# Automatic crate stacking machine for dolly lines

**Who needs it and why**
- Depots stack full crates on dollies by hand, often above shoulder height.
- They need one machine that feeds empty dollies from a pile, stacks crates on them and lays a cover on each stack.
- Each machine is ordered for one customer's line. We expect five a year.

**What it must fit**
- Crates: 600 x 400 x 220 mm, stacking foot 360 mm wide and 12 mm deep. They arrive lengthwise, 2,166 mm above the floor.
- Dollies: deck 680 x 630 x 45 mm on 100 mm castors. The line carries the deck's underside at 243 mm.
- Covers: 620 x 540 mm, rim 12 mm, piled beside the line, 600 to 1,500 mm above the floor. Keep 250 mm free between dolly and pile.
- 400 V three-phase at 16 A and 6 bar air, joined at one point. Conveyors, fence and control cabinet belong to the line.

**Targets**
- 200 crates an hour, in covered stacks of five.
- Rated loads: 150 kg per crate lift, 40 kg per cover lift, 40 kg of piled dollies.
- Crates released within 5 mm of the stack's middle.
- At most 3.5 m high, 3.3 m long and 2.9 m wide with every motion at its limit; 1,200 kg.
- No painted surface rubs on crates, dollies or covers.
- Loss of power or air drops nothing. Raised units can be locked mechanically for service.
- Dry, dusty hall: motors to IP55. Electrical equipment to EN 60204-1.
- Works cost under €60,000.

**Our means**
- We are a special-machine builder with machining, fabrication and assembly under one roof. Outside suppliers offer castings, mouldings, gears, plastics, coating and standard components.

**Design reasoning**

**Loads and time**

The crate lift carries 150 kg, or 1,470 N. With a carriage estimated at 60 kg it must raise 2,060 N. The cover unit carries 392 N well out from its support. At 200 crates an hour, a stack of five has 90 s, dolly change included.

**1. Stack from above, because the crates arrive high**

Lifting the stack and slipping each crate in below would mean raising four rated crates, 5,900 N, and would still need a second device to bring crates down from 2,166 mm. I lower one crate at a time onto the stack instead.

One cantilevered arm for both crates and covers also loses. At 575 mm from its rails, a crate gives 845 Nm against 226 Nm for a cover, and the two jobs would wait for each other. So a four-post tower stacks, and a side column just downstream covers the finished stack.

The crate infeed stands over the dolly magazine. In line with it, its 815 mm would bring the machine to about 3.8 m, past the limit.

**2. Let the lift pass round its own stack**

Two hanging catches reach 20 mm under the crate's foot. They lower it to just above the stack, swing out and rise past it.

- **Speed.** Five strokes total 7.18 m each way. At 0.2 m/s they take 72 s, and pushing, clamping, releasing and ramps add about 24 s: too slow. At 0.4 m/s the total is about 60 s, leaving 30 s for the dolly.
- **Drive.** The lift needs a stop at every crate level, which a plain air cylinder lacks. A 1.5 kW brake gearmotor gives 3,300 N through two 10B-1 chains, one each side, clear of the stack. Either chain alone, at about 22 kN breaking load, has a factor of nearly eight on 2,837 N, the load while the hold-down presses.
- **Shaft.** At the 6,000 N peak, the driven sprocket overhangs its bearing by 56 mm: 336 Nm, or 80 MPa bending in 35 mm C45. The 425 Nm of torque adds about 50 MPa of shear. Together that makes 118 MPa, against a yield of at least 305 MPa; fatigue at keyways and bearing seats is still to be worked out.
- **Guides.** HDPE shoes run on shimmed stainless tracks. The near shoes have 0.5 mm play at each edge and guide the lift; the far ones have 3.5 mm, to take up the welded tower's tolerance.
- **Catches.** Half the payload, 70 mm inside the pivot at worst, opens a catch with 51 Nm. A 32 mm cylinder on a 155 mm lever holds it with 75 Nm.

**3. Bring in one crate, square and seated**

A rodless cylinder pushes each crate 812 mm with a pawl that lets the next crate pass beneath. With friction of 0.25, a 150 kg crate needs 370 N of its 483 N if pushed in the middle; the pawl's offset uses up the rest (see 150 kg). A gate holds the next crate while the lift is away.

Side guides leave 2 mm each side, and a stop sheet leaves 2 mm ahead. A hold-down head then seats the crate. Its cylinder hangs inside the tower; standing on top it would reach 3.41 m and leave little room for cables. Four slanting cylinders square the bottom crate on the dolly before more are added.

**4. Separate dollies with a 200 mm stroke**

The magazine lowers the pile until its supports are 21 mm below the deck, and opens. It rises to 16 mm below the second deck, closes and lifts the rest 34 mm clear.

The carriage, pile and friction need an estimated 1,490 N. A 63 mm cylinder with a 20 mm rod pulls 1,680 N at 6 bar, which is too close. An 80 mm one pulls 2,720 N. The pile hangs 457 mm behind the tracks, so the carriage also leans on two stainless front bars.

**5. Reach the covers without filling the aisle**

The 250 mm gap needs at least 835 mm of traverse; the width limit allows about 1,190 mm. I choose 900 mm.

- The beam slides on a saddle on the column, driven by a module 2 rack and a 0.37 kW gearmotor that stays on the saddle. This gives 600 N; accelerating an estimated 140 kg at 1 m/s² takes 140 N.
- The saddle runs on two size 20 profile rails with 1,200 mm travel. Moving mass with payload is an estimated 170 kg, or 1,670 N, against 1,950 N from a 1.1 kW gearmotor. The toothed belt carries 3,850 N in mesh against a 3,500 N peak.
- Past the limit switch, a shock absorber takes ½ × 170 × 0.5² + 170 × 9.81 × 0.015 = 46 J of its 60 J. The motor's rotor adds to this until its brake has closed; its share must be worked out.
- Two jaws hold the cover's rim under a ribbed HDPE tray. Half of 40 kg at 60 mm opens each with 12 Nm; its cylinder holds with 28 Nm.

**6. Spend money only on the long, variable moves**

Three axes have motors and absolute encoders. The other driven moves use air cylinders, which run to an end position or to contact. The magazine lift alone also stops part-way, by a third reed switch and a 5/3 valve. Swinging shafts run in plain HDPE blocks.

Most frames are S235 hollow section to save mass. Contact faces are 304 stainless or HDPE, since paint would rub off.

**Making five a year**

- Tube is sawn and drilled; plate is laser-cut and folded. No shape needs its own die or mould.
- Column and beam are welded first. Their rail seats, 2 mm deep, are milled afterwards to remove weld distortion.
- Thin tube walls get rivet nuts for M6 and M8 screws. Steel sleeves carry bolt preload through tube and through plastic blocks and shoes; countersunk screws clamp the wear strips and most pads directly.
- Shafts are bright bar with turned ends or milled keyways. HDPE blocks, shoes and pads are milled from plate.
- Bought: gearmotors, chains, belt, rails, rack, cylinders, valves, sensors and energy chains.

**Cables and air**

Power, air and all signals but the dolly conveyor's handshake, which joins at the magazine, meet at one connector at the column's foot. Four energy chains serve the two lifts, the beam and the hold-down head, with bends of at least 7.5 times the thickest line. The magazine carriage's lines hang in a free loop. Tower, column and magazine each have an earth screw for EN 60204-1.

**Assembly and service**

1. Weld, machine and coat the frames. Level the tower on its feet, anchor it and shim the tracks.
2. Fit the lane and centring units, then the carriage, head, shaft, drive and chains.
3. Tie the column to the tower; add rails, drive, belt and saddle. Slide in the bench-built beam and gripper.
4. Add the magazine, then the infeed, which bolts to the tower and stands on two jack studs at the rear.
5. Run cables and tubes, then teach positions.

Jack screws take up 47 mm of chain wear; then two links come out. The belt clamps are reached from behind the column.

**Check against the brief**

The model that follows doesn't yet have the changes called for under 150 kg and Nothing drops. They must be in it before it is released.

- **Crate, dolly and cover interfaces:** met for crates and, on new wear strips, for dollies, with 315 mm free beside the dolly. The lowered dolly stop clears the deck's underside by only 2 mm, so the strips must be changed before they wear by that much. The gripper holds covers from 531 to 1,731 mm, but picking one off the pile is to be tested: the jaws' lips need about 24 mm under its rim as they swing in, or 27 mm if the tray already rests on the cover. Rims lying on each other leave none, so the customer has to state the gap; if it is smaller, the lips must be thinner or the pile needs spacers.
- **Supply:** met; motors total 2.97 kW, about 7 A, and there is one connection point.
- **200 an hour:** to be tested; calculated stacking time leaves 30 s per dolly.
- **Stacks of five:** met; six, 1,548 mm high, also pass under the front guides at 1,730 mm.
- **150 kg:** missed at the worst place. While the hold-down presses, its 483 N and the head's estimated 30 kg raise the catch moment to (1,470 + 483 + 294) / 2 × 0.07 = 79 Nm if the crate bears on the blades' inner edges; the cylinder holds 75 Nm. Each catch needs a 40 mm cylinder, which holds 754 N × 0.155 m = 117 Nm; room for its wider body between cheek and tower rails has to be worked out. The pawl also pushes 160 mm off centre, which adds friction at the lift's side guides, straight for 335 mm: 368 / (1 − 2 × 0.25 × 160 / 335) = 483 N, all that the pusher has. It needs a 40 mm cylinder too, or a second pawl opposite.
- **40 kg cover and 40 kg dolly pile:** to be tested; drive forces suffice on estimated masses.
- **5 mm release:** to be tested. Clearances give 2.5 mm across and 3 mm along, but below the stop sheet the guides stand 5 mm off the crate's ends, and below 1,730 mm only friction keeps it from sliding forward. It also drops the last 15 to 26 mm as the catches open. If it strays, the lift needs its own stop ahead of the crate.
- **Size:** met; 3.14 m high, 2.95 m long and 2.60 m wide at full travel.
- **Mass:** estimated at 950 kg; to be weighed.
- **No painted contact:** met. The dolly stop's HDPE pad stands 4 mm proud of its painted bracket; if they were flush, the deck would touch both.
- **Nothing drops:** missed. Brakes hold the motor axes, and check restrictors the air cylinders that carry a load; both are to be tested on loss of power and air. Neither lift has a fall arrester: the crate lift's brake holds through a single drive chain, and the gripper hangs on a single belt, whose teeth carry 2.3 times its weight with payload. So far only these margins and the fence protect anyone beneath. The lift shaft needs a second spring-applied brake, and the saddle spring-applied clamps on its rails, each able to hold its loaded unit without drive chain or belt and closed by the stop circuit. Room for both must still be found: the shaft ends at its near bearing, and the saddle's flag and striker stand close beside the rails.
- **Service locks:** met. Five M16 and two M8 bolts are stowed at the column's foot, enough to lock all units at once; two would hold only the crate lift. That lift takes two M16 bolts, the gripper one and the magazine carriage two, put through its posts under the shoe covers. Even if the magazine's cylinder still pushes down with 3,016 N, each carries (1,490 + 3,016) / 2 = 2,253 N at most 50 mm from the post: 113 Nm, or 462 MPa of the 640 MPa that class 8.8 bears. The crate lift's bolts, with the hold-down pressing, each carry 1,419 N at most 68 mm from the rail: 395 MPa. The gripper's carries 1,670 N at most 40 mm from the saddle: 273 MPa. The M8 bolts go through two opposite guide rods under the hold-down head's legs. With 294 N of weight and 483 N of air, each carries 389 N at most 21 mm from the rod: 8 Nm, or 307 MPa. The holes in the rods are deburred, since the head's HDPE blocks run over them.
- **IP55 motors:** met; all three gearmotors are specified to it.
- **EN 60204-1:** to be tested.
- **Works cost:** not costed; the parts list must be priced before release. Air for the fixed moves, cut and folded parts and standard components serve it.
- **Five a year:** met by processes without dies or moulds.

design.py (build123d, millimetres) builds the pieces and their assembly, and ends with product, the parts list, where each made piece names the folder of its shop programs. Part 1 of 7:

FILE: design.py
"""Automatic crate stacking machine: tower with chain lift, centring station, side column with gripper, dolly magazine and overhead infeed."""

import functools
import math
from contextlib import contextmanager
from typing import NamedTuple

from build123d import *


# The work: a dolly has a deck of 680 x 630 x 45, and castors 100 high on a track of 390. The magazine holds a pile of them, and sets them on the line
# one by one. In the tower the deck rides on the lower lane's strips, with its castors hanging between them. Crates are 600 x 400 x 220, with a stacking
# foot 360 wide and 12 deep. The line's belt rests on the rear sleeper, reaches in between the upper lane's strips to x = -640, and runs each crate up to
# the gate, well past the pawl. The crate is pushed onto the lift's catches and lowered onto the dolly. The gripper lays a cover of 620 x 540, with a rim
# 12 thick, on the stack. The conveyors and the fence that guards the open chains are the line's
DOLLY, CRATE, COVER = (680, 630), (600, 400, 220), (620, 540)

# Stock sections: across, across, wall
POST, TUBE_60, TUBE_40, TUBE_30 = (80, 80, 4), (60, 60, 3), (40, 40, 3), (30, 30, 3)
RAIL_80, RAIL_100, RAIL_120 = (40, 80, 3), (40, 100, 3), (40, 120, 3)
COLUMN_TUBE, LANE_TUBE, HANGER_TUBE = (80, 60, 4), (50, 100, 3), (30, 40, 3)
RAIL_60, LOW_POST, GUIDE_TUBE, FINGER_TUBE = (40, 60, 3), (80, 40, 3), (40, 40, 2), (25, 25, 2)
VENT = 4.5

# Metric screws: clearance hole, pitch, socket head across, hexagon across, nut height
CLEAR = {4: 4.5, 5: 5.5, 6: 6.6, 8: 9, 10: 11, 12: 13.5, 16: 17.5}
PITCH = {4: 0.7, 5: 0.8, 6: 1, 8: 1.25, 10: 1.5, 12: 1.75, 14: 2, 16: 2, 20: 2.5}
HEAD = {4: 7, 5: 8.5, 6: 10, 8: 13, 10: 16, 12: 18, 16: 24}
HEXAGON = {6: 10, 8: 13, 10: 16, 12: 18, 14: 21, 16: 24, 20: 30}
SLEEVE = {6: (12.5, 6.5), 8: (14, 9)}  # spacer tube: outside, bore
LIMITER = (10, 7)  # the tube that takes an M6 screw's preload through plastic
WASHER = {6: (12, 6.4, 1.6), 10: (20, 10.5, 2), 14: (28, 15, 2.5)}  # ISO 7089: outside, bore, thickness
LARGE_WASHER = (18, 6.4, 1.6)
RIVET_NUT = {6: (9.1, 6, 15), 8: (11.1, 7, 17)}  # blind rivet nut: hole, depth to its thread, length
NUT = {6: 5.2, 8: 6.8, 10: 8.4, 12: 10.8, 20: 18}
SHIM, SEAT, SEAT_WIDE = 3, 2, 24  # a shim pack as drawn, which is made up from 0 to 6; depth and width of a milled seat
ABSORBER_D, ABSORBER_PITCH, ABSORBER_LONG, ABSORBER_STROKE = 20, 1.5, 73, 15
LOCK_RING, ABSORBER_SEAT = (25, 10), 30  # across and long; the length of an absorber's tapped seat
SWITCH_SIZE, SWITCH_CLEAR = (26, 40, 12), 5  # a flag stops this short of a final limit switch at the end of its stroke

# Tower: the lane runs along X, and the gripper stands at +X
BASE, TOP = 60, 3000
POST_X, POST_Y = 325, 380
FACE_X, INNER_X, FACE_Y, INNER_Y = POST_X + 40, POST_X - 40, POST_Y + 40, POST_Y - 40
RAIL_Y, OUTER_Y = FACE_Y + 20, FACE_Y + 40
MID_RAIL_Z, UPPER_RAIL_Z = 1260, 2220
UPPER_RAIL_BOLTS = [UPPER_RAIL_Z - 20, UPPER_RAIL_Z + 20]
FRONT_RAILS_Z, REAR_RAILS_Z = (2065, 2565), (440, 1260, 1780)
GUIDE_FACE, GUIDE_Y = FACE_X - TUBE_60[0], 190
FRONT_GUIDE_Z, REAR_GUIDE_Z = (1730, 2790), (390, 1950)
FOOT_X, FOOT_Y, FOOT_PLATE, ANCHORS = 335, 490, 10, [(80, -22), (80, 22)]
SQUARE_FOOT, SQUARE_ANCHORS = 115, [(55, -40), (55, 40)]
STACK_SIDE_X, STACK_SIDE_Z, SIDE_ARM_Z = -205, (330, 1900), 537
SIDE_ARM_BOLTS, STACK_SIDE_BOLTS = ([(x, SIDE_ARM_Z + z) for z in (-22, 22)] for x in (-330, STACK_SIDE_X))
LOCK_PIN = (75, UPPER_RAIL_Z)
LANE_SEAT, LANE_SCREW = 121, (335, 265)
LANE_Y, LANE_HALF, STRIP_SCREWS = 310, 360, (-320, -160, 0, 160, 320)
LANE_TOP = LANE_SEAT + 6 + LANE_TUBE[1]
# Wear strips: half their width, their lip's thickness and top, the length of a tapered end, and how far that draws in the inner edge and the lip
LOWER_STRIP, UPPER_STRIP, STRIP_THICK = (25, 15, 28, 60, 14, 10), (35, 12, 34, 80, 20, 8), 16
BOX_SIZE, BOX_SCREWS = (190, 150, 80), [(u, v) for u in (-70, 70) for v in (-50, 50)]
GLANDS, LID_SCREWS = (-60, -30, 0, 30, 60), [(u, v) for u in (-85, 85) for v in (-65, 65)]
POST_BOXES_Y, POST_BOXES_Z = -425, (1220, 1545)
TROUGH_X, BRIDGE_SCREWS = -60, (-110, -50)
TROUGH_WEB, TROUGH_BOLTS = OUTER_Y + 38, [(TROUGH_X - 30, z) for z in (MID_RAIL_Z - 22, UPPER_RAIL_Z)]
ROD_STAND, BASE_ROD_Y, HOOK_LONG = 35, 449, 225
CABLE_HOOKS, CABLE_FLAGS_X = [(160, "X"), (-105, "X"), (-145, "-X")], (-348, 105)  # a hook's leg, and the way it points
# Cable clips on the posts' outer faces: the screw's x and z, and the way along X to the ring
REAR_CLIPS = [(-355, z, -1) for z in (550, 900, 1600, 1950, 2500)]
CLIPS = {(1, 1): [(297, 2440, 1)], (1, -1): [(307, 450, 1), (307, 750, 1), (355, 1850, 1)], (-1, 1): REAR_CLIPS, (-1, -1): REAR_CLIPS}
TOWER_EARTH, COLUMN_EARTH, MAGAZINE_EARTH = (395, 380), (720, 250), (300, 1470)

# Stack lift: ISO 606 chain 10B-1
LINK, CHAIN_WIDE, CHAIN_DEEP = 15.875, 20, 14.7
LIFT_TEETH, DRIVE_TEETH = 28, 19
LIFT_R, DRIVE_R = (LINK / 2 / math.sin(math.pi / teeth) for teeth in (LIFT_TEETH, DRIVE_TEETH))
CHAIN_Y, DRIVE_CHAIN_Y = 400, 500
BEARING_PAD = 16
SHAFT_D, SHAFT_X, SHAFT_Z = 35, LIFT_R, TOP + BEARING_PAD + 47.6
IDLER_Z = SHAFT_Z - 181 * LINK
PILLOW_Y, PILLOW_BOLTS = 444, 127
LIFT_MOTOR_X, LIFT_MOTOR_Z, LIFT_MOTOR_FACE = 210, 2810, 535
SHELF_Z = LIFT_MOTOR_Z - 100
LIFT_STROKE, LIFT_FLAG_Z, LIFT_FLAG_HIGH = 1860, 2355, 30
POST_SWITCHES_Z = [LIFT_FLAG_Z + end + hand * ((LIFT_FLAG_HIGH + SWITCH_SIZE[1]) / 2 + SWITCH_CLEAR) for end, hand in ((-LIFT_STROKE, -1), (0, 1))]
TRACK, TRACK_Z, TRACK_SCREWS = (10, 20), (395, 2776), range(425, 2776, 290)
TRACK_X = INNER_X - SHIM - TRACK[0]
BUFFER_X, TOP_STOP_X, TOP_STOP_SCREWS = INNER_X - 29, INNER_X - 45, [(POST_Y + y, TRACK_Z[1] + 12.5) for y in (-20, 20)]
CHEEK_Y = (352, 360)
SHOE_X, SHOES_Z, SHOE_BOLTS = 235, (2350, 2680), [(17, -15), (17, 15)]
SHOE_LONG, SHOE_FLOOR, SHOE_PLAY, FLOATING_PLAY = 46, TRACK_X - SHOE_X - 1, 0.5, 3.5
CROSS_X, CROSS_Z = 220, 2440
CHAIN_SEAT_Z, CLAMP_SCREWS = 2660, [(x, z) for x in (-18, 18) for z in (-16, 16)]
SLIDER_Z, SLIDER_SCREWS = CHAIN_SEAT_Z - 18 * LINK, [(0, -20), (0, 20)]  # with a new chain
JACK_Y, JACK_Z, JACK_LONG = 373, 2300, 100
CHAIN_PIN, CHAIN_PINS = 5.1, [(0, z) for z in (-LINK / 2, LINK / 2)]  # holes for the extended pins of one link
CATCH_Y, CATCH_Z, CATCH_ARMS_X, BLADE_Z = 230, 2480, (-90, 90), 2163  # the blades lie 3 under the upper lane
BLADE_HALF, SIDE_GUIDE_Y = 195, (CRATE[1] / 2 + 2, CRATE[1] / 2 + 6)
CATCH_LEVER_X, CATCH_EYE, CATCH_PIVOT = (-133, -125), (385, 2445), (385, 2722)

# Hold-down head: its pad seats a crate on the catches, and stays on it while the lift gathers speed.
# Head and lift go down only once the pusher's reed switch reports it drawn back
ROD_X, ROD_D, HEAD_BLOCKS_Z, HEAD_TUBE_Z = 210, 20, (2600, 2865), 2962
HEAD_STROKE, PAD_POST_X, PAD_Z = 310, 85, 2503  # the stroke runs the lower blocks down to the upper rails
HEAD_BRIDGE_Z = HEAD_TUBE_Z - 12
HEAD_SIDE_Y, HEAD_SIDE_Z, APRON_X, HEAD_BOX = (336, 339), (2610, 2850), ROD_X + 15, (30, 2740)
HEAD_BOX_SIZE, HEAD_BOX_SCREWS, HEAD_BOX_GLANDS = (130, 100, 60), [(y, z) for y in (-73, 73) for z in (-42, 42)], [(-16, 30), (16, 30)]

# ISO 15552 air cylinders: square, length without stroke, screw pitch, nose, rod, rod thread, its pitch
ISO15552 = {32: (45, 94, 32.5, 30, 12, 10, 1.25), 80: (93, 128, 72, 45, 25, 20, 1.5)}
SWING_STROKE, SWING_SHUT, EYE_WIDE, PIN_D, RESTRICTOR = 40, 237, 14, 10, 28
HEAD_CYLINDER_Z, ROD_SHOULDER = TOP - ISO15552[32][1] - HEAD_STROKE, 26  # the head's cylinder hangs inside the tower
# Plain bearing block and the shafts that run in it
BLOCK_SIZE, BLOCK_BOLTS, BLOCK_AXIS, JOURNAL, ROCK_SHAFT_D = (70, 32, 38), (-24, 24), 20, 20, 25
SHAFT_FLAT, HUB_PLAY = 2, 0.15
# Guided air cylinders: length, width, thickness, stroke, rod pitch, rod
CORNER_CYLINDER, STOP_CYLINDER, SIDE_CYLINDER = (170, 116, 48, 80, 78, 16), (100, 116, 48, 40, 78, 16), (70, 100, 36, 40, 64, 10)

# Centring station
CORNER_Z = 320
CRATE_CORNER, SQUEEZE = (CRATE[0] / 2, CRATE[1] / 2), 4  # the stroke left over at the crate
CORNER_FACE, CORNER_SLANT, CORNER_WINGS = (465, 381), 45, (19, 32)  # cylinders and brackets stand outside the dolly; shelves and pads pass over its deck
PAD_LEG, PAD_WIDE, PAD_HEEL, CORNER_SHELF = 48, 28, (-140, 14), (-13, -5)
STOP_X, STOP_TOP = FACE_X + 32, 205
STOP_FACE, STOP_PAD_SCREWS = STOP_TOP + 14 + STOP_CYLINDER[3], [(358, y) for y in (-50, 50)]

# Column
COLUMN_X, COLUMN_Y, COLUMN_HALF, COLUMN_Z = 425, 720, 170, (55, 2215)
COLUMN_BACK, COLUMN_FACE = COLUMN_X - 10 - COLUMN_TUBE[0], COLUMN_X + SEAT
COLUMN_TUBES_Y = COLUMN_RAILS_Y = (COLUMN_Y - 140, COLUMN_Y + 140)
COLUMN_FEET = [(385, COLUMN_Y - 80), (385, COLUMN_Y + 80)]
COLUMN_RAIL_Z, COLUMN_RAIL_SCREWS = (540, 2200), range(560, 2200, 60)
TIES_Z, SHORT_TIES_Z, TIE_BOLTS, SHORT_TIE_X = (650, 1140, 1825), (650, 1825), (-42, 42), 355
PULLEY_TEETH, PULLEY_R, BELT_WIDE, BELT_BACK = 25, 38.9, 32, 2.5  # ATP10 belt: 12 teeth in mesh carry 3850 N
BELT_X, PULLEY_Z, RETURN_Z = COLUMN_X + 10 - BELT_BACK - PULLEY_R, 2300, 500
COLUMN_MOTOR_FACE, TENSION_BAR_Z = 690, 375
DUCT_Z, DUCT_SCREWS = (300, 2150), (400, 1250, 2050)
GRIPPER_DOWN, GRIPPER_UP, TRAVERSE = 600, 600, 900
# Size 20 profile rail and its ball blocks
RAIL_HIGH, BLOCK_HIGH, RUNNER_SCREWS = 17.5, 30, [(along, across) for along in (-18, 18) for across in (-16, 16)]
SADDLE_X = (COLUMN_X + BLOCK_HIGH, COLUMN_X + BLOCK_HIGH + 11)  # ground from 12; M5 x 16 screws enter the blocks' 6 deep holes by 5
LIFT_RUNNERS_Z, TRAVERSE_RUNNERS_Y = (1260, 1500), (650, 930)
BELT_CLAMP, BELT_ENDS_Z = (64, 130), 1350  # the clamps clear the return pulley and the column's window with a shock absorber run right in
BELT_CLAMPS_Z = [BELT_ENDS_Z + hand * BELT_CLAMP[1] / 2 for hand in (-1, 1)]  # one for each end of the belt
BELT_CLAMP_SCREWS = [(COLUMN_Y + y, z) for y in (-24, 24) for z in (-45, 45)]
SADDLE_FLAG, SADDLE_FLAG_HIGH = (622, 1350), 40
COLUMN_SWITCHES = [(SADDLE_FLAG[0], SADDLE_FLAG[1] + hand * (run + (SADDLE_FLAG_HIGH + SWITCH_SIZE[1]) / 2 + SWITCH_CLEAR)) for run, hand in ((GRIPPER_DOWN, -1), (GRIPPER_UP, 1))]
STRIKER, STRIKER_HIGH, COLUMN_OVERRUN, COLUMN_STOP_X = (816, 1350), 60, 40, COLUMN_X + 15
COLUMN_STOPS_Z = [STRIKER[1] + hand * (run + STRIKER_HIGH / 2 + COLUMN_OVERRUN + ABSORBER_STROKE) for run, hand in ((GRIPPER_DOWN, -1), (GRIPPER_UP, 1))]
SADDLE_LOCK, STOWED_LOCKS = (628, 1165), [(390, COLUMN_Y + y) for y in (-80, 80)]
PLATE_LOCKS, HEAD_LOCKS = [(COLUMN_Y + y, 200) for y in (-80, 40, 80)], [(COLUMN_Y - 40, z) for z in (185, 215)]  # further lock bolts, kept on the column's front

# Traverse beam, module 2 rack and pinion
BEAM_X = (SADDLE_X[1] + BLOCK_HIGH, SADDLE_X[1] + BLOCK_HIGH + 10)
BEAM_BACK, BEAM_Y, BEAM_Z, BEAM_RAILS_Z = BEAM_X[0] - SEAT, (-390, 1020), (1225, 1440), (1255, 1415)
BEAM_SCREWS = [y for y in range(-350, 1000, 140) if y != 490]
MODULE, PINION_TEETH, PINION_Y, RACK_LINE, RACK_Y = 2, 20, 705, 1488, (-275, 780)
PINION_Z = RACK_LINE + MODULE * PINION_TEETH / 2
RACK_X, RACK_Z, RACK_SCREWS = (BEAM_X[1] - 15, BEAM_X[1] + 10), BEAM_Z[1] + 10, [(y, 1467) for y in range(-245, 780, 125)]
TRAVERSE_MOTOR_FACE = RACK_X[1] + 10
TRAVERSE_MOTOR_SCREWS = [(PINION_Y + y, PINION_Z + z) for y in (-42, 42) for z in (0, 36)]
BEAM_BOX, VALVE_Z, ARM_CLIP = (510, 1365), 1310, (575, 1348)
# Both final limit switches see the rack's back all through the stroke; one of them loses it just past each end
SADDLE_SWITCHES = [(y, 1467) for y in (RACK_Y[0] + TRAVERSE + SWITCH_CLEAR, RACK_Y[1] - SWITCH_CLEAR)]
# 12 past each end of the stroke, a buffer behind the beam meets the saddle's edge
CHANNEL_Z, CHANNEL_SHORT, BEAM_BUFFER = 1337.5, 20, (15, 20, 90)
BEAM_STOP_SCREWS = [(BEAM_BACK - 9, CHANNEL_Z + z) for z in (-30, 30)]
TRAY_Z, TRAY_SCREWS = 1060, [(y, 1135) for y in (640, 680, 920, 960)]

# Gripper
GRIP_X, GRIP_HALF, GRIP_TIP, GRIP_Z = 1000, 390, 1385, BEAM_Z[0]
JAW_X, JAW_Z, JAW_BLOCK_Y = 1345, GRIP_Z - BLOCK_AXIS, 367
CRANK_Y, JAW_EYE, JAW_SLOPE = (-322, -314), (1358, 1262), 15
JAW_PIVOT = (JAW_EYE[0] - (SWING_SHUT + SWING_STROKE) * math.cos(math.radians(JAW_SLOPE)), JAW_EYE[1] + (SWING_SHUT + SWING_STROKE) * math.sin(math.radians(JAW_SLOPE)))
HOUSING_Y, HOUSING_Z, PAD_SCREWS, JAW_PAD_THICK = (210, 310), (1131, 1231), [(230, 1158), (255, 1158)], 26
BRACE_TOP, STRAP_Y, STRAPS_X, MID_BAR_X = GRIP_Z + 10, 180, (GRIP_X - 255, GRIP_X + 255), 1040
CARRIER_HALF, CARRIER_Z = (300, 250), (1146, 1176)
CARRIER_TOP, CARRIER_FLOOR, STRAP_BAR_Z = CARRIER_Z[1] + 14, CARRIER_Z[1] - 6, (CARRIER_Z[1] + 3, BRACE_TOP - 5)
# Grooves between the tray's ribs: the axis along them, length, width, depth, and their middles from the tray's
CARRIER_GROOVES = [("Y", 300, 36, 8, [(x, 0) for x in range(-204, 205, 51)]),
                   ("X", 640, 30, 14, [(0, y) for y in (-STRAP_Y, STRAP_Y)]),
                   ("X", 640, 36, 14, [(0, y) for y in (-235, 235)]),
                   ("Y", 220, 36, 22, [(x, 0) for x in (-300, 300)]),
                   ("X", 40, 9, 20, [(x, hand * y) for x in (-305, 305) for hand in (-1, 1) for y in (124, 138, 152)])]
CARRIER_POCKETS = [("Y", 470, 38, CARRIER_FLOOR - CARRIER_Z[0], [(x, 0) for x in range(-255, 256, 51)])]
SIDE_CYLINDER_Y, FLANGE_Y = 322, 325
RANGER, RANGER_SCREWS = (716, 112), [(0, -20), (0, 20)]

# Dolly magazine: it sets the pile down on the line, opens, rises to 50 under its top, shuts under the second deck, and lifts all but the lowest dolly
LOW_POST_X, LOW_REAR_X, LOW_Y, LOW_TOP = -580, -1365, 570, 1730
LOW_X, WALL_X, LOW_INNER, LOW_OUTER = LOW_POST_X - 25, LOW_POST_X + 40, LOW_Y - 20, LOW_Y + 20  # LOW_X is the middle of tracks and carriage
LOW_TIE_BOLTS, TIE_TAB_BOLTS = [(-340, MID_RAIL_Z), (-310, MID_RAIL_Z)], [(LOW_POST_X, MID_RAIL_Z + z) for z in (-58, 58)]
LOW_TRACK_Z, LOW_TRACK_SCREWS, LOW_SHOES_Z = (510, 1380), range(545, 1380, 200), (750, 1320)
LOW_TRACK_Y, TRACK_STOP_SCREWS = LOW_INNER - SHIM - TRACK[0], [(LOW_POST_X + x, LOW_TRACK_Z[0] - 15) for x in (-20, 20)]
UPRIGHT_X, FORK_Y, FORK_Z, FORK_END = (LOW_X - 32, LOW_X - 20), 371, 860, -1240
YOKE_Z, MAGAZINE_STROKE, MAGAZINE_PICK, LOW_SHELF_Z, ROD_SEAT_Z, COUPLING = 1170, 200, 50, 1450, 1310, 84
MAGAZINE_BORE, MAGAZINE_SCREW, LOW_SHELF_HALF, ROD_LEG_Y = 80, 10, 55, (36, 44)
PILE_FRONT, HOPPER_Y = -722, DOLLY[1] / 2 + 8
PILE_X = PILE_FRONT - DOLLY[0] / 2
FORK_LOW, FORK_TOP = FORK_Z - RAIL_60[1] / 2, FORK_Z + RAIL_60[1] / 2
WEB_Y, WEB_TOP = (200, 205), 1255
FRONT_BAR_Y, FRONT_BAR_Z, FRONT_BAR_BOLTS, BAR_ARM_Z = 368, (425, 1640), (455, 1540, 1610), (420, 490)
THRUST_PAD_SCREWS = [(FRONT_BAR_Y, FORK_Z + z) for z in (-14, 14)]
HANGER_Y, HANGER_Z, HANGER_BLOCKS_X, HANGERS_X = 380, FORK_LOW - 12 - BLOCK_AXIS, (-1135, -660), (-1095, -905)
HANGER_LEVER_X, HANGER_EYE = (-708, -700), (HANGER_Y - 95, HANGER_Z + 92)
HANGER_PIVOT = (HANGER_EYE[0], HANGER_EYE[1] + SWING_SHUT)
HOPPER_BRACKETS_X, HOPPER_SCREWS = (-1170, -1020, -790), [(x, FORK_Z) for x in (-15, 15)]
FINGERS_Y, FINGER_Z, FINGER_PAD_X, FINGER_TUBE_X = (-265, -125, 125, 265), 400, -761, -694
FINGER_AXIS, FINGER_LEG_X, FINGER_BAR, FINGER_ARMS_Y, FINGER_LEVER_Y = (-625, 540), -700, (FINGER_TUBE_X + 25, 470), 175, (-8, 0)
FINGER_EYE, FINGER_LEAN = (FINGER_AXIS[0] + 83, FINGER_AXIS[1]), math.radians(14)
FINGER_PIVOT = (FINGER_EYE[0] - (SWING_SHUT + SWING_STROKE) * math.sin(FINGER_LEAN), FINGER_EYE[1] + (SWING_SHUT + SWING_STROKE) * math.cos(FINGER_LEAN))
FINGER_PAD_SCREWS = [(FINGER_PAD_X + x, 0) for x in (-14, 14)]
LOW_BOX, HIGH_BOX = (LOW_REAR_X + 15, -LOW_OUTER - 8, 380), (-750, -LOW_INNER, 1555)
STATIONS = range(-78, 79, 13)
MANIFOLD_Z, MANIFOLD_SCREWS = 1580, [(y, z) for y in (-105, 105) for z in (-70, 70)]

# Overhead infeed
OVER_Y, OVER_REAR_X, OVER_Z = 367, -1150, (1870, 2780)
OVER_LUG_BOLTS, SILL_BOLTS = [(x, OVER_Z[1] - 40) for x in (-535, -440)], [(OVER_Y, OVER_Z[0] + 60 + z) for z in (-80, 80)]
PROP_TOP, PROP_LONG = 1812, 70
SLEEPERS_X, OVER_LANE_X, OVER_LANE_Y, OVER_LANE_TOP = (-950, -480), -745, 185, 2150
PUSH_Y, PUSH_RUNNERS_X, PUSH_RAIL_X, PUSH_RAIL_Z = 300, (-1100, -900), (-1160, -40), 2579
PUSH_BEAM_Y, PUSH_BEAM_Z, OVER_FRONT_X, PUSH_RAIL_SCREWS = PUSH_Y + 45, 2555, -440, range(-1140, -40, 60)
PUSH_FACE, PUSH_ARM, PUSH_LOW, PUSH_STROKE = -1140, 660, 2482, 812  # the stroke brings a crate to the tower's middle
PAWL, PAWL_Y, PAWL_WIDE, PAWL_LONG, PAWL_SWING = (PUSH_FACE + 12, 2515), 160, 10, 160, 60
END_SLIDER_SCREWS = [(y, PUSH_LOW + 14) for y in (270, 312)]
# Rodless cylinder, bore 32: its rear end, its side of the lane and its back; the middle of its slide from that end
RODLESS_AT, RODLESS_SLIDE, RODLESS_HIGH, RODLESS_BARS_X = (-1165, 110, 2629), 125, 69, (-1000, -480)
FLOAT_HIGH, FLOAT_SCREWS = 40, [(RODLESS_SLIDE + x, y) for x in (-17, 17) for y in (-10, 10)]
GATE_X, GATE_Z, GATE_EYE = -655, OVER_Z[0] + 120 + BLOCK_AXIS, (-752, 2262)
GATE_PIVOT, GATE_LEVER_Y = (GATE_EYE[0] + SWING_SHUT, GATE_EYE[1]), (-342, -334)

STEEL, STAINLESS, SHAFT_STEEL = "mild steel S235", "stainless steel 304", "steel C45"
ALLOY, POLYETHYLENE = "aluminium 6061-T6", "HDPE"
BLACK, ORANGE, GREEN, ZINC = "#1d1e20 paint", "#f26a10 paint", "#1fa868 plastic", "zinc steel"
MOTOR_GREY, BOX_GREY, ALUMINIUM = "#5c6a72 paint", "#dcdcd6 plastic", "aluminium"
DARK_PLASTIC = "#3a3b3d plastic"


# ---------------------------------------------------------------- Features
# Along X an outline is given in (y, z), along Y in (x, z), along Z in (x, y).

PIECES, CENTRES, NUT_SEATS, NEW_THREADS, NEW_SEATS = {}, {}, {}, [], []


def way(name):
    """The unit vector of "X", "-Y" and so on."""
    return Vector(*(float(name[-1] == axis) for axis in "XYZ")) * (-1 if name[0] == "-" else 1)


def spot(axis, at, u, v):
    return Vector({"X": (at, u, v), "Y": (u, at, v), "Z": (u, v, at)}[axis[-1]])


def plane(axis, at):
    return {"X": Plane.YZ.offset(at), "Y": Plane.XZ.offset(-at), "Z": Plane.XY.offset(at)}[axis]


def span(middle, size):
    return middle - size / 2, middle + size / 2


def grid(us, vs):
    return [(u, v) for u in us for v in vs]


def moved(points, du, dv):
    return [(u + du, v + dv) for u, v in points]


def rect(us, vs):
    return [(us[0], vs[0]), (us[1], vs[0]), (us[1], vs[1]), (us[0], vs[1])]


def polar(centre, radius, degrees):
    return centre[0] + radius * math.cos(math.radians(degrees)), centre[1] + radius * math.sin(math.radians(degrees))


def profile(on, outline, r=0):
    """A closed sketch; a corner (u, v, radius) has a radius of its own."""
    with BuildSketch(on) as sketch:
        Polygon(*[corner[:2] for corner in outline], align=None)
        radii = {corner[:2]: corner[2] if len(corner) > 2 else r for corner in outline}
        for radius in set(radii.values()) - {0}:
            fillet([v for v in sketch.vertices() if any(math.dist((v.X, v.Y), at) < 1e-4 for at in radii if radii[at] == radius)], radius)
    return sketch.sketch


def prism(axis, run, outline, r=0, mode=Mode.ADD):
    extrude(profile(plane(axis, min(run)), outline, r), abs(run[1] - run[0]), dir=way(axis), mode=mode)


def window(axis, run, outline, r=0):
    prism(axis, run, outline, r, Mode.SUBTRACT)


def windows(axis, run, size, centres, r=0):
    with BuildSketch(plane(axis, min(run))) as sketch:
        with Locations(*centres):
            RectangleRounded(*size, r) if r else Rectangle(*size)
    extrude(sketch.sketch, abs(run[1] - run[0]), dir=way(axis), mode=Mode.SUBTRACT)


def block(xs, ys, zs, mode=Mode.ADD):
    prism("Z", zs, rect(xs, ys), mode=mode)


def rods(axis, run, d, centres=((0, 0),), mode=Mode.ADD):
    with BuildSketch(plane(axis, min(run))) as sketch:
        with Locations(*centres):
            Circle(d / 2)
    extrude(sketch.sketch, abs(run[1] - run[0]), dir=way(axis), mode=mode)


def holes(axis, run, d, centres=((0, 0),)):
    rods(axis, run, d, centres, Mode.SUBTRACT)


def cones(into, at, radii, deep, centres):
    with Locations(*[Plane(spot(into, at, *centre), z_dir=way(into)) for centre in centres]):
        Cone(*radii, deep, align=(Align.CENTER, Align.CENTER, Align.MIN), mode=Mode.SUBTRACT)


def countersunk(into, at, deep, d, centres):
    """Clearance holes for ISO 10642 screws, from the face at "at"."""
    holes(into[-1], (at, at + deep * sum(way(into))), CLEAR[d], centres)
    cones(into, at, (1.12 * d, d / 2), 0.62 * d, centres)


def sleeved(into, at, d, centres):
    """A bolt's way across a tube 40 wide: its sleeve passes the wall at "at" and bears on the other."""
    holes(into[-1], (at, at + 40 * sum(way(into))), CLEAR[d], centres)
    holes(into[-1], (at, at + 20 * sum(way(into))), SLEEVE[d][0] + 0.2, centres)


def nut_holes(into, at, d, centres):
    """Holes for blind rivet nuts, in a tube's wall that is too thin to tap."""
    holes(into[-1], (at, at + 10 * sum(way(into))), RIVET_NUT[d][0], centres)
    NEW_SEATS.extend((d, spot(into, at, *centre), -way(into)) for centre in centres)


def sleeve(d, length, section=None):
    outside, bore = section or SLEEVE[d]
    rods("Z", (-length, 0), outside)
    holes("Z", (-length, 0), bore)


def seats(out, at, along, length, centres):
    """Flat seats for rails, milled into the face at "at"."""
    on = plane(out[-1], at)
    with BuildSketch(on) as sketch:
        with Locations(*centres):
            SlotCenterToCenter(length, SEAT_WIDE, rotation=on.x_dir.get_angle(way(along)))
    extrude(sketch.sketch, SEAT, dir=-way(out), mode=Mode.SUBTRACT)


def cell_holes(cell, thick):
    """Tapped holes in a photocell's seat; cell: its origin, the way it looks, and the way out of the seat."""
    with BuildSketch(Plane(*cell)) as sketch:
        with Locations(*PHOTOCELL_SCREWS):
            Circle(2)
    extrude(sketch.sketch, -thick, mode=Mode.SUBTRACT)


def tapped(into, at, d, deep, centres, pitch=None):
    """Threaded holes of a bought part."""
    end = at + deep * sum(way(into))
    holes(into[-1], (at, end), d, centres)
    NEW_THREADS.extend((False, d, pitch or PITCH[d], spot(into, at, *centre), spot(into, end, *centre)) for centre in centres)


def tube(axis, run, section, centre, vent=True):
    """A hollow section; one that is welded shut at both ends has a vent."""
    wide, high, wall = section
    prism(axis, run, rect(span(centre[0], wide), span(centre[1], high)), 2 * wall)
    window(axis, run, rect(span(centre[0], wide - 2 * wall), span(centre[1], high - 2 * wall)), wall)
    middle = sum(run) / 2 + 12
    if vent and axis == "Z":
        holes("X", (centre[0] - wide / 2, centre[0]), VENT, [(centre[1], middle)])
    elif vent:
        holes("Z", (centre[1] - high / 2, centre[1]), VENT, [(middle, centre[0]) if axis == "X" else (centre[0], middle)])


def fold_profile(on, line, thick, r):
    """The section of a sheet that is folded along this middle line, with the inside radius r."""
    points = [Vector(*point) for point in line]
    runs = [(b - a).normalized() for a, b in zip(points, points[1:])]
    sides = []
    for hand in (1, -1):
        across = [Vector(-run.Y, run.X) * hand for run in runs]
        side = [(*tuple(points[0] + across[0] * thick / 2)[:2], 0)]
        for k in range(1, len(runs)):
            corner = points[k] + (across[k - 1] + across[k]) * (thick / 2 / (1 + across[k - 1].dot(across[k])))
            side.append((corner.X, corner.Y, r if runs[k - 1].cross(runs[k]).Z * hand > 0 else r + thick))
        sides.append(side + [(*tuple(points[-1] + across[-1] * thick / 2)[:2], 0)])
    return profile(on, sides[0] + sides[1][::-1])


def folded(axis, run, line, thick, radius=None):
    extrude(fold_profile(plane(axis, min(run)), line, thick, radius or 1.25 * thick), abs(run[1] - run[0]), dir=way(axis))


def lever(axis, run, eyes):
    """A flat lever round a row of eyes (u, v, radius)."""
    with BuildSketch(plane(axis, min(run))) as sketch:
        for (u0, v0, r0), (u1, v1, r1) in zip(eyes, eyes[1:]):
            heading, lean = math.degrees(math.atan2(v1 - v0, u1 - u0)), math.degrees(math.acos((r0 - r1) / math.dist((u0, v0), (u1, v1))))
            Polygon(polar((u0, v0), r0, heading - lean), polar((u1, v1), r1, heading - lean), polar((u1, v1), r1, heading + lean), polar((u0, v0), r0, heading + lean), align=None)
        for u, v, r in eyes:
            with Locations((u, v)):
                Circle(r)
    extrude(sketch.sketch, abs(run[1] - run[0]), dir=way(axis))


def piece(entry, centred=True):
    """Lists a piece under its function's name. It is drawn against the layout's sizes, and gets its origin at its own middle."""
    def register(build):
        name = build.__name__.removeprefix("make_").replace("_", " ").capitalize()
        PIECES[name] = dict(entry) if "bought" in entry else {"folder": build.__name__.removeprefix("make_"), **entry}

        @functools.cache
        @functools.wraps(build)
        def make():
            NEW_THREADS.clear()
            NEW_SEATS.clear()
            part = build()
            centre = CENTRES[name] = part.bounding_box().center() if centred else Vector()
            NUT_SEATS[name] = [(d, at - centre, out) for d, at, out in NEW_SEATS]
            if NEW_THREADS:
                PIECES[name]["threads"] = [{"male": male, "d": d, "pitch": pitch, "from": a - centre, "to": b - centre} for male, d, pitch, a, b in NEW_THREADS]
            return Part(part.translate(-centre, transform=True).solids())

        make.name = name
        return make
    return register


def made(material, finish=None, **more):
    return piece({"material": material, "finish": finish or material, **more})


def bought(what, finish, grams, material="steel", centred=False):
    return piece({"bought": what, "finish": finish, "material": material, "grams": grams}, centred)


# ---------------------------------------------------------------- Standard parts


@functools.cache
def make_screw(standard, d, length):
    with BuildPart() as screw:
        rods("Z", (-length, 0), d)
        if standard == "ISO4762":
            rods("Z", (0, d), HEAD[d])
        elif standard == "ISO4017":
            prism("Z", (0, 0.64 * d), [polar((0, 0), HEXAGON[d] / math.sqrt(3), 60 * k) for k in range(6)])
        elif standard == "ISO7380":
            Cone(0.875 * d, 0.45 * d, 0.55 * d, align=(Align.CENTER, Align.CENTER, Align.MIN))
        elif standard == "ISO10642":
            Cone(d / 2, 1.12 * d, 0.62 * d, align=(Align.CENTER, Align.CENTER, Align.MAX))
        if standard not in ("ISO4017", "ROD"):
            top, key = screw.part.bounding_box().max.Z, 0.8 * d if standard == "ISO4762" else 0.55 * d
            window("Z", (top - 0.4 * d, top), [polar((0, 0), key / math.sqrt(3), 60 * k) for k in range(6)])
    return screw.part


@functools.cache
def make_nut(d, high):
    with BuildPart() as nut:
        prism("Z", (0, high), [polar((0, 0), HEXAGON[d] / math.sqrt(3), 60 * k) for k in range(6)])
        holes("Z", (0, high), d)
    return nut.part


@functools.cache
def make_washer(d):
    outside, bore, thick = WASHER[d]
    with BuildPart() as washer:
        rods("Z", (0, thick), outside)
        holes("Z", (0, thick), bore)
    return washer.part


# ---------------------------------------------------------------- Bought units, each about its own axis


def gearmotor(half, deep, motor_d, reach, rise, shaft_d, up=1):
    """A right-angle gear case under z = 0 with its finned motor, brake cowl and terminal box along +X."""
    axis, crown = (up * rise, -deep / 2), rise + motor_d / 2
    prism("Z", (-deep, 0), rect((-half, half * 1.15), (-half, half)), half / 6)
    rods("Z", (-deep - 8, -deep), half * 1.35)
    rods("X", (half * 1.15, half * 1.5), min(deep, 2 * half) * 0.75, [axis])
    rods("X", (half * 1.5, half * 1.5 + 16), motor_d, [axis])
    fins = [polar(axis, motor_d / 2 - (2 if k % 4 < 2 else 11), 5 * k + 2.5) for k in range(72)]
    prism("X", (half * 1.5 + 16, reach * 0.7), fins)
    cowl = [(reach * 0.7, 0), (reach, 0), (reach, motor_d / 2, motor_d / 8), (reach * 0.7, motor_d / 2)]
    revolve(profile(Plane((0, *axis)), cowl), Axis((0, *axis), (1, 0, 0)))
    windows("X", (reach - 3, reach), (motor_d / 12, motor_d / 12), moved(grid(*[[motor_d * k / 8 for k in range(-2, 3)]] * 2), *axis))
    prism("Y", (up * (crown - 16), up * (crown + 42)), rect(span(reach * 0.52, 96), span(-deep / 2, 90)), 10)
    glands = grid([up * (crown + 22)], span(-deep / 2, 40))
    rods("X", (reach * 0.52 + 48, reach * 0.52 + 70), 22, glands)
    holes("X", (reach * 0.52 + 62, reach * 0.52 + 70), 12.4, glands)
    holes("Z", (-40, 0), shaft_d + 0.1)


def keyed_shaft(d, length, key_wide, key_run):
    """A gearmotor's output shaft with its DIN 6885 key."""
    rods("Z", (-39.9, length), d)
    prism("X", (0, d / 2 + key_wide * 0.35), rect(span(0, key_wide), key_run), key_wide * 0.45)


def keyed_bore(run, d, key_wide):
    holes("Z", run, d)
    window("Z", run, rect((0, d / 2 + key_wide * 0.35 + 0.3), span(0, key_wide)))


def sprocket(teeth, radius):
    """ISO 606 teeth for chain 10B-1, between two rims on which the side plates lie."""
    step = 360 / teeth
    prism("Z", span(0, 9), [polar((0, 0), radius + rise, step * (k + turn)) for k in range(teeth) for turn, rise in ((-0.2, -5.5), (0.2, -5.5), (0.46, 5), (0.54, 5))])
    rods("Z", span(0, CHAIN_WIDE), 2 * radius - CHAIN_DEEP - 0.1)


def roller_chain(r0, r1, apart):
    """A closed chain in the XY plane, round wheels at the origin and at x = apart."""
    lean = math.degrees(math.acos((r0 - r1) / apart))
    lever("Z", span(0, CHAIN_WIDE), [(0, 0, r0 + CHAIN_DEEP / 2), (apart, 0, r1 + CHAIN_DEEP / 2)])
    with BuildPart(mode=Mode.PRIVATE) as inside:
        lever("Z", span(0, CHAIN_WIDE), [(0, 0, r0 - CHAIN_DEEP / 2), (apart, 0, r1 - CHAIN_DEEP / 2)])
        for x, r in ((0, r0), (apart, r1)):
            rods("Z", span(0, 9.6), 2 * r + 11, [(x, 0)])
    gaps = []
    for hand in (1, -1):
        start, end = Vector(*polar((0, 0), r0, hand * lean)), Vector(*polar((apart, 0), r1, hand * lean))
        for k in range(2, int((end - start).length / (2 * LINK)) - 1):
            link = Location(start + (end - start).normalized() * (2 * k * LINK), hand * (lean - 90))
            gaps += [link * Box(9, 20, 9.6, mode=Mode.PRIVATE), *(link * Pos(LINK, 0, z) * Box(13, 20, 4, mode=Mode.PRIVATE) for z in (-9.5, 9.5))]
    add([inside.part, *gaps], mode=Mode.SUBTRACT)


def barrel(bore, stroke, ports="Y"):
    """An ISO 15552 cylinder behind x = 0, with a pilot-operated check restrictor on each port and two reed switches."""
    side, length, screws, nose, rod = ISO15552[bore][:5]
    length += stroke
    for run in ((-length, 28 - length), (-28, 0)):
        prism("X", run, rect(span(0, side), span(0, side)), 5)
    rods("X", (28 - length, -28), bore + 8)
    rods("X", (28 - length, -28), side - screws - 1, grid(span(0, screws), span(0, screws)))
    rods("X", (0, 10), nose)
    rods(ports, (side / 2, side / 2 + RESTRICTOR), 14, [(-14, 0), (14 - length, 0)])
    for x in (-45, 45 - length):
        block(span(x, 24), span(0, 6), (bore / 2 + 3, side / 2))
    holes("X", (30 - length, -30), bore)
    holes("X", (-30, 10), rod + 0.1)


def piston(bore, stroke, shoulder):
    """The piston drawn right back, with its rod up to x = shoulder."""
    length, rod = ISO15552[bore][1], ISO15552[bore][4]
    rods("X", (30 - length - stroke, -30 - stroke), bore - 0.1)
    rods("X", (-30 - stroke, shoulder), rod)


def flange_barrel(bore, stroke, screw):
    barrel(bore, stroke)
    tapped("-X", 0, screw, 17, cylinder_screws(bore))


def cylinder_screws(bore, u=0, v=0):
    return grid(span(u, ISO15552[bore][2]), span(v, ISO15552[bore][2]))


def threaded_piston(bore, stroke, shoulder):
    d, pitch = ISO15552[bore][5:]
    piston(bore, stroke, shoulder)
    rods("X", (shoulder, shoulder + 2 * d + 2), d)
    NEW_THREADS.append((True, d, pitch, Vector(shoulder, 0, 0), Vector(shoulder + 2 * d + 2, 0, 0)))


def guided_body(length, wide, thick, stroke, apart, rod):
    """A guided cylinder's body behind x = 0, wide along Y, tapped on its +Y edge and its -Z face."""
    prism("X", (-length, 0), rect(span(0, wide), span(0, thick)), 3)
    windows("X", (-length, 0), (5, 6), grid((-12, 12), (thick / 2,)))
    holes("X", (-length, 0), rod + 0.1, [(y, 0) for y in span(0, apart)])
    holes("X", (-20 - stroke, -10), thick * 2 / 3)
    holes("X", (-10, 0), rod * 0.75 + 0.1)
    rods("Z", (thick / 2, thick / 2 + 9), 14, [(-12, 0), (-20 - stroke, 0)])
    tapped("-Y", wide / 2, 6, 9, edge_screws(length))
    tapped("Z", -thick / 2, 6, thick / 3, face_screws(length, apart))


def edge_screws(length):
    return grid((-30, 30 - length), (-13, 13))


def face_screws(length, apart):
    return grid((-20, max(25 - length, -60)), span(0, apart * 0.62))


def guided_yoke(length, wide, thick, stroke, apart, rod):
    """Its yoke plate, two guide rods and piston, drawn right back."""
    prism("X", (2, 14), rect(span(0, wide - 4), span(0, thick - 4)), 3)
    rods("X", (-length - (40 if stroke > 40 else 0), 2), rod, [(y, 0) for y in span(0, apart)])
    rods("X", (-10 - stroke, 2), rod * 0.75)
    rods("X", (-20 - stroke, -10 - stroke), thick * 2 / 3 - 0.1)
    tapped("-X", 14, 6, 11, yoke_screws(wide, thick))


def yoke_screws(wide, thick):
    return grid(span(0, wide - 24), span(0, thick - 24))


def profile_rail(length):
    """A size 20 rail along X from 0, on z = 0."""
    half = [(10, 0), (10, 5), (7.5, 8), (7.5, 11), (10, 13.5), (10, RAIL_HIGH)]
    prism("X", (0, length), half + [(-y, z) for y, z in half[::-1]])


def counterbored_rail(length):
    profile_rail(length)
    bores = [(x, 0) for x in range(20, length, 60)]
    holes("Z", (0, RAIL_HIGH), 6, bores)
    holes("Z", (9, RAIL_HIGH), 9.5, bores)


def energy_chain(half, wide, deep, left, right, free):
    """A U in the XY plane between two faces at x = -half and half, its strands rising along +Y."""
    link, wall, middle, radius = 1.6 * deep, 3, -free * END_GAP / 2, half - (deep + END_GAP) / 2
    for side, grow, mode in ((wide, deep, Mode.ADD), (wide - 2 * wall, deep - 2 * wall, Mode.SUBTRACT)):
        outer, inner = radius + grow / 2, radius - grow / 2
        outline = [(-outer, left), (-outer, -outer, outer - 0.5), (outer, -outer, outer - 0.5), (outer, right), (inner, right), (inner, -inner, inner - 0.5), (-inner, -inner, inner - 0.5), (-inner, left)]
        prism("Z", span(0, side), [(middle + corner[0], *corner[1:]) for corner in outline], mode=mode)
    for hand, length in ((-1, left), (1, right)):
        if joints := [link * (k + 0.5) for k in range(int(length / link))]:
            windows("X", span(middle + hand * radius, deep), (link * 0.55, wide - 2 * wall), [(y, 0) for y in joints])
    with Locations(*[Location((*polar((middle, 0), radius, angle), 0), angle) for angle in range(200, 350, 35)]):
        Box(deep + 4, radius / 4, wide - 2 * wall, mode=Mode.SUBTRACT)
    chain_tab(-free * half, wide, left if free > 0 else right)


def chain_tab(face, wide, length):
    run = (face, face - math.copysign(3, face))
    block(run, (length, length + 30), span(0, wide))
    holes("X", run, CLEAR[4], tab_screws(wide, length))


def chain_end(half, wide, deep, left, right, free):
    """The bracket at an energy chain's moving end, with a cheek on each side of the last link."""
    length = right if free > 0 else left
    chain_tab(free * half, wide + 0.2, length)
    for hand in (1, -1):
        outline = [(half, length + 30), (half, length - 15), (half - END_GAP - deep, length - 15), (half - END_GAP - deep, length + 5), (half - 6, length + 30)]
        prism("Z", (hand * (wide / 2 + 0.1), hand * (wide / 2 + 2.1)), [(free * x, y) for x, y in outline])


def tab_screws(wide, length):
    return [(length + 18, z) for z in span(0, round(wide) - 12)]

LIFT_MOTOR, COLUMN_MOTOR, TRAVERSE_MOTOR = (100, 140, 170, 440, 5, 30), (70, 120, 140, 400, 5, 25), (50, 84, 112, 400, 12, 16)
LIFT_GEARMOTOR = "bevel geared motor 400 V 1.5 kW 18:1 IP55 with spring brake, absolute encoder and thermal protector"
COLUMN_GEARMOTOR = "bevel geared motor 400 V 1.1 kW 12:1 IP55 with spring brake, absolute encoder and thermal protector"
TRAVERSE_GEARMOTOR = "right-angle geared motor 400 V 0.37 kW 6:1 IP55 with spring brake, absolute encoder and thermal protector"
LIFT_MOTOR_FEET, COLUMN_MOTOR_FEET = grid((-70, 70), (-20, -120)), grid((-45, 45), (-15, -60))
# Energy chains: half the span between their seats, width, depth, the lengths of the two strands, and the hand of the moving one
COLUMN_CHAIN, BEAM_CHAIN, LIFT_CHAIN, HEAD_CHAIN = (93, 60, 30, 370, 560, 1), (78.5, 40, 25, 510, 140, -1), (66, 36, 16, 62, 1057, 1), (108, 30, 20, 215, 100, -1)
END_GAP = 6  # the bend radii are 75, 63, 55 and 95: at least 7.5 times the thickest cable or tube in each


@bought(LIFT_GEARMOTOR, "#66706e paint", 34000)
def make_lift_gearmotor():
    with BuildPart() as part:
        half, deep = LIFT_MOTOR[:2]
        gearmotor(*LIFT_MOTOR, up=-1)
        for hand in (1, -1):  # the cast case: its corners cut off, between the flanges of its feet
            window("Z", (-deep + 14, -14), [(-half, hand * (half - 40)), (22 - half, hand * half), (-half, hand * half)])
        prism("X", (-half - 8, -half), rect(span(0, 96), span(-deep / 2, 92)), 12)  # inspection cover
        rods("X", (-half - 13, -half - 8), 12, grid(span(0, 72), span(-deep / 2, 68)))
        for angle in range(45, 360, 90):  # ribs round the bearing cover
            lever("Z", (-deep - 6, -deep), [(*polar((0, 0), 60, angle), 7), (*polar((0, 0), 112, angle), 12)])
        rods("Z", (-deep - 20, -deep - 8), 76)
        rods("Z", (-deep - 14, -deep - 8), 13, [polar((0, 0), 54, angle) for angle in range(0, 360, 60)])
        lever("X", span(-55, 10), [(8 - half, -deep / 2, 10), (-half - 34, -deep / 2, 22)])  # lifting eye
        holes("X", span(-55, 10), 26, [(-half - 34, -deep / 2)])
        tapped("-Y", half, 10, 22, LIFT_MOTOR_FEET)
    return part.part


@bought(LIFT_GEARMOTOR, "steel", 510)
def make_lift_gearmotor_shaft():
    with BuildPart() as part:
        keyed_shaft(LIFT_MOTOR[5], 50, 8, (8, 44))
    return part.part


@bought(COLUMN_GEARMOTOR, MOTOR_GREY, 23000)
def make_column_gearmotor():
    with BuildPart() as part:
        gearmotor(*COLUMN_MOTOR)
        tapped("Y", -COLUMN_MOTOR[0], 8, 18, COLUMN_MOTOR_FEET)
    return part.part


@bought(COLUMN_GEARMOTOR, "steel", 360)
def make_column_gearmotor_shaft():
    with BuildPart() as part:
        keyed_shaft(COLUMN_MOTOR[5], 52, 8, (8, 46))
    return part.part


@bought(TRAVERSE_GEARMOTOR, MOTOR_GREY, 11500)
def make_traverse_gearmotor():
    with BuildPart() as part:
        gearmotor(*TRAVERSE_MOTOR, up=-1)
        holes("Z", (-TRAVERSE_MOTOR[1], 0), CLEAR[6], [(y - PINION_Y, PINION_Z - z) for y, z in TRAVERSE_MOTOR_SCREWS])
    return part.part


@bought(TRAVERSE_GEARMOTOR, "steel", 140)
def make_traverse_gearmotor_shaft():
    with BuildPart() as part:
        keyed_shaft(TRAVERSE_MOTOR[5], 46, 5, (12, 42))
    return part.part


@bought("sprocket 10B-1, 28 teeth, bore 35 H7 with keyway", "steel", 1500)
def make_lift_sprocket():
    with BuildPart() as part:
        sprocket(LIFT_TEETH, LIFT_R)
        rods("Z", (10, 28), 70)
        keyed_bore((-10, 28), SHAFT_D, 10)
        tapped("-Y", 35, 8, 20, [(0, 19)])
    return part.part


@bought("sprocket 10B-1, 19 teeth, bore 30 H7 with keyway", "steel", 700)
def make_drive_sprocket():
    with BuildPart() as part:
        sprocket(DRIVE_TEETH, DRIVE_R)
        rods("Z", (10, 28), 60)
        keyed_bore((-10, 28), LIFT_MOTOR[5], 8)
        tapped("-Y", 30, 8, 18, [(0, 19)])
    return part.part


IDLER_SPROCKET, IDLER_PULLEY = "idler sprocket 10B-1, 28 teeth, on a sealed ball bearing", "idler pulley ATP10, 25 teeth, on two sealed ball bearings"


@bought(IDLER_SPROCKET, "steel", 1200)
def make_idler_sprocket():
    with BuildPart() as part:
        sprocket(LIFT_TEETH, LIFT_R)
        holes("Z", span(0, CHAIN_WIDE), 30.1)
        holes("Z", span(0, 12), 40.1)
    return part.part


@bought(IDLER_SPROCKET, "steel", 150)
def make_idler_core():
    with BuildPart() as part:
        rods("Z", (-12, 26), 30)
        rods("Z", span(0, 11.9), 40)
        holes("Z", (-12, 26), 16.2)
    return part.part

@bought("roller chain 10B-1, open length of 373 links, with an extended-pin connecting link at each end", "#8d8d88 steel", 5650)
def make_lift_chain():
    with BuildPart() as part:  # its upper end is pinned to the carriage's seat and its lower end to the slider; drawn closed
        roller_chain(LIFT_R, LIFT_R, SHAFT_Z - IDLER_Z)
    return part.part


@bought("roller chain 10B-1, 60 links, with connecting link", "#8d8d88 steel", 1000)
def make_drive_chain():
    with BuildPart() as part:
        roller_chain(DRIVE_R, LIFT_R, math.hypot(SHAFT_X - LIFT_MOTOR_X, SHAFT_Z - LIFT_MOTOR_Z))
    return part.part


PILLOW_BLOCK = "pillow block bearing UCP207, sealed"


@bought(PILLOW_BLOCK, "#b9b9b4 paint", 1200, "cast iron")
def make_pillow_block():
    with BuildPart() as part:
        prism("Y", (-47.6, -29.6), rect(span(0, 167), span(0, 48)), 12)
        rods("Z", span(0, 31), 92)
        block(span(0, 80), (-30, 0), span(0, 26))
        holes("Z", span(0, 48), 48.1)
        holes("Z", span(0, 19), 62.1)
        windows("Y", (-47.6, -29.6), (20, 17), grid(span(0, PILLOW_BOLTS), [0]), 8.4)
    return part.part


@bought(PILLOW_BLOCK, "steel", 400)
def make_pillow_block_ring():
    with BuildPart() as part:
        rods("Z", (-17.5, 25.4), 48)
        rods("Z", span(0, 18.9), 62)
        holes("Z", (-17.5, 25.4), SHAFT_D)
        tapped("-Y", 24, 6, 9, [(0, 20.5)])
    return part.part


@bought("parallel key DIN 6885 A 10 x 8 x 36", "steel", 21)
def make_shaft_key():
    with BuildPart() as part:
        prism("X", (SHAFT_D / 2 - 5, SHAFT_D / 2 + 3), rect(span(0, 10), span(9, 36)), 4.99)
    return part.part


def pulley():
    step = 360 / PULLEY_TEETH
    prism("Z", span(0, BELT_WIDE + 2), [polar((0, 0), PULLEY_R - drop, step * (k + turn)) for k in range(PULLEY_TEETH) for turn, drop in ((-0.12, 0), (0.12, 0), (0.24, 2.4), (0.76, 2.4))])
    for z in (-1, 1):
        rods("Z", (z * 17, z * 19), 86)


@bought("toothed pulley ATP10, 25 teeth, bore 25 H7 with keyway", ALUMINIUM, 450, "aluminium")
def make_belt_pulley():
    with BuildPart() as part:
        pulley()
        rods("Z", (-29, -19), 50)
        keyed_bore((-29, 19), COLUMN_MOTOR[5], 8)
        tapped("-Y", 25, 6, 15, [(0, -24)])
    return part.part


@bought(IDLER_PULLEY, ALUMINIUM, 450, "aluminium")
def make_return_pulley():
    with BuildPart() as part:
        pulley()
        holes("Z", span(0, 38), 20.1)
        holes("Z", span(0, 30), 32.1)
    return part.part


@bought(IDLER_PULLEY, "steel", 120)
def make_return_pulley_core():
    with BuildPart() as part:
        rods("Z", span(0, 40), 20)
        rods("Z", span(0, 29.9), 32)
        holes("Z", span(0, 40), 12.2)
    return part.part


@bought("toothed belt 32 ATP10, polyurethane with steel cords, open length of 3850", "#eeeee4 plastic", 800, "TPU")
def make_belt():
    apart = PULLEY_Z - RETURN_Z  # its two ends lie in the saddle's clamps; drawn closed and at rest
    with BuildPart() as part:
        lever("Z", span(0, BELT_WIDE), [(0, 0, PULLEY_R + BELT_BACK), (apart, 0, PULLEY_R + BELT_BACK)])
        holes("Z", span(0, BELT_WIDE), 2 * PULLEY_R, [(0, 0), (apart, 0)])
        teeth = [(x + along, PULLEY_R - high) for x in range(20, apart - 20, 10) for along, high in ((0, 0), (1, 2.5), (6, 2.5), (7, 0))]
        side = [(0, PULLEY_R), *teeth, (apart, PULLEY_R)]
        window("Z", span(0, BELT_WIDE), [(x, -y) for x, y in side] + side[::-1])
    return part.part


@bought("toothed clamping plate for belt 32 ATP10, 130 x 64 x 15", ALUMINIUM, 325, "aluminium", centred=True)
def make_belt_clamp():
    face = BELT_X + PULLEY_R - 2.5  # its thirteen teeth mesh with the belt's; drawn flat on their tips
    with BuildPart() as part:
        block((face - 15, face), span(COLUMN_Y, BELT_CLAMP[0]), span(0, BELT_CLAMP[1]))
        holes("X", (face - 15, face), CLEAR[8], BELT_CLAMP_SCREWS)
    return part.part


@bought("rack, module 2, 25 x 40, C45, with counterbored cross holes", "steel", 7600, centred=True)
def make_rack():
    step, lean = math.pi * MODULE, math.tan(math.radians(20))
    first = math.ceil((RACK_Y[0] + 4 - PINION_Y) / step)
    gaps = [PINION_Y + step * k for k in range(first, int((RACK_Y[1] - 4 - PINION_Y) / step) + 1)]
    flanks = ((-1, MODULE), (-1, -1.25 * MODULE), (1, -1.25 * MODULE), (1, MODULE))
    teeth = [(y + hand * (step / 4 + 0.05 + high * lean), RACK_LINE + high) for y in gaps for hand, high in flanks]
    top = RACK_LINE + MODULE
    with BuildPart() as part:
        prism("X", RACK_X, [(RACK_Y[1], top), (RACK_Y[1], RACK_Z), (RACK_Y[0], RACK_Z), (RACK_Y[0], top), *teeth])
        holes("X", RACK_X, CLEAR[6], RACK_SCREWS)
        holes("X", (RACK_X[1] - 7, RACK_X[1]), 11, RACK_SCREWS)
    return part.part


@bought("spur pinion, module 2, 20 teeth, bore 16 H7 with keyway", "steel", 230)
def make_pinion():
    radius = MODULE * PINION_TEETH / 2
    base = radius * math.cos(math.radians(20))
    involute = lambda r: math.degrees(math.tan(angle := math.acos(min(base / r, 1))) - angle)
    half = lambda r: 90 / PINION_TEETH - 0.15 + involute(radius) - involute(r)
    flank = [radius - 1.25 * MODULE, base, radius - 0.5, radius + 0.3, radius + 1.2, radius + MODULE]
    tooth = [(r, -half(r)) for r in flank] + [(r, half(r)) for r in flank[::-1]]
    with BuildPart() as part:
        prism("Z", (10, 35), [polar((0, 0), r, 360 * k / PINION_TEETH + turn) for k in range(PINION_TEETH) for r, turn in tooth])
        rods("Z", (35, 46), 32)
        keyed_bore((10, 46), TRAVERSE_MOTOR[5], 5)
        tapped("-Y", 16, 5, 10, [(0, 41)])
    return part.part


@bought("linear guide rail HGR20R, 1660 long", "steel", 3670)
def make_column_rail():
    with BuildPart() as part:
        counterbored_rail(COLUMN_RAIL_Z[1] - COLUMN_RAIL_Z[0])
    return part.part


@bought("linear guide rail HGR20R, 1120 long", "steel", 2480)
def make_pusher_rail():
    with BuildPart() as part:
        counterbored_rail(PUSH_RAIL_X[1] - PUSH_RAIL_X[0])
    return part.part


@bought("linear guide rail HGR20T, 1410 long, tapped from below to order", "steel", 3110)
def make_beam_rail():
    with BuildPart() as part:
        profile_rail(BEAM_Y[1] - BEAM_Y[0])
        tapped("Z", 0, 6, 12, [(y - BEAM_Y[0], 0) for y in BEAM_SCREWS])
    return part.part


@bought("linear guide ball block HGH20CA, sealed", "steel", 300)
def make_ball_block():
    half = [(10.05, 4), (10.05, 5), (7.55, 8), (7.55, 11), (10.05, 13.5), (10.05, RAIL_HIGH + 0.05)]
    with BuildPart() as part:
        prism("X", span(0, 50.5), rect(span(0, 44), (4.6, BLOCK_HIGH)), 1)
        prism("X", span(0, 77.5), rect(span(0, 42), (5, BLOCK_HIGH - 1)), 2)
        window("X", span(0, 77.5), half + [(-y, z) for y, z in half[::-1]])
        tapped("-Z", BLOCK_HIGH, 5, 6, RUNNER_SCREWS)
    return part.part


@bought("hydraulic shock absorber M20 x 1.5, stroke 15, 60 J", "blackened steel", 150)
def make_shock_absorber():
    with BuildPart() as part:  # its rod is drawn run out, as part of its body
        rods("Z", (-ABSORBER_LONG, 0), ABSORBER_D)
        rods("Z", (0, ABSORBER_STROKE), 6)
        for hand in (1, -1):
            block((hand * 8.5, hand * ABSORBER_D), span(0, ABSORBER_D), (-ABSORBER_LONG, 6 - ABSORBER_LONG), Mode.SUBTRACT)
        NEW_THREADS.append((True, ABSORBER_D, ABSORBER_PITCH, Vector(), Vector(0, 0, 6 - ABSORBER_LONG)))
    return part.part


@bought("lock ring M20 x 1.5, 25 x 10, with two flats", "blackened steel", 13)
def make_lock_ring():
    with BuildPart() as part:  # locks a shock absorber in its seat
        rods("Z", (0, LOCK_RING[1]), LOCK_RING[0])
        for hand in (1, -1):
            block(span(0, LOCK_RING[0]), (hand * 11.5, hand * LOCK_RING[0]), (0, LOCK_RING[1]), Mode.SUBTRACT)
        tapped("Z", 0, ABSORBER_D, LOCK_RING[1], [(0, 0)], ABSORBER_PITCH)
    return part.part


SWING_CYLINDER = "air cylinder ISO 15552 32 x 40 with swivel flange, rod eye, reed switches and pilot-operated check restrictors"
HEAD_CYLINDER = "air cylinder ISO 15552 32 x 310 with reed switches and pilot-operated check restrictors"
PUSH_CYLINDER = "rodless air cylinder 32 x 812 with both ports at one end, slot nuts and reed switches"
MAGAZINE_CYLINDER = f"air cylinder ISO 15552 {MAGAZINE_BORE} x {MAGAZINE_STROKE} with three reed switches and pilot-operated check restrictors"
SWING_PIVOT = -ISO15552[32][1] - SWING_STROKE - 22


def swing_barrel(ports):
    barrel(32, SWING_STROKE, ports)
    prism("Z", span(0, EYE_WIDE), [(SWING_PIVOT + 22, -14), (SWING_PIVOT + 22, 14), (SWING_PIVOT - 11, 11, 9), (SWING_PIVOT - 11, -11, 9)])
    holes("Z", span(0, EYE_WIDE), PIN_D, [(SWING_PIVOT, 0)])
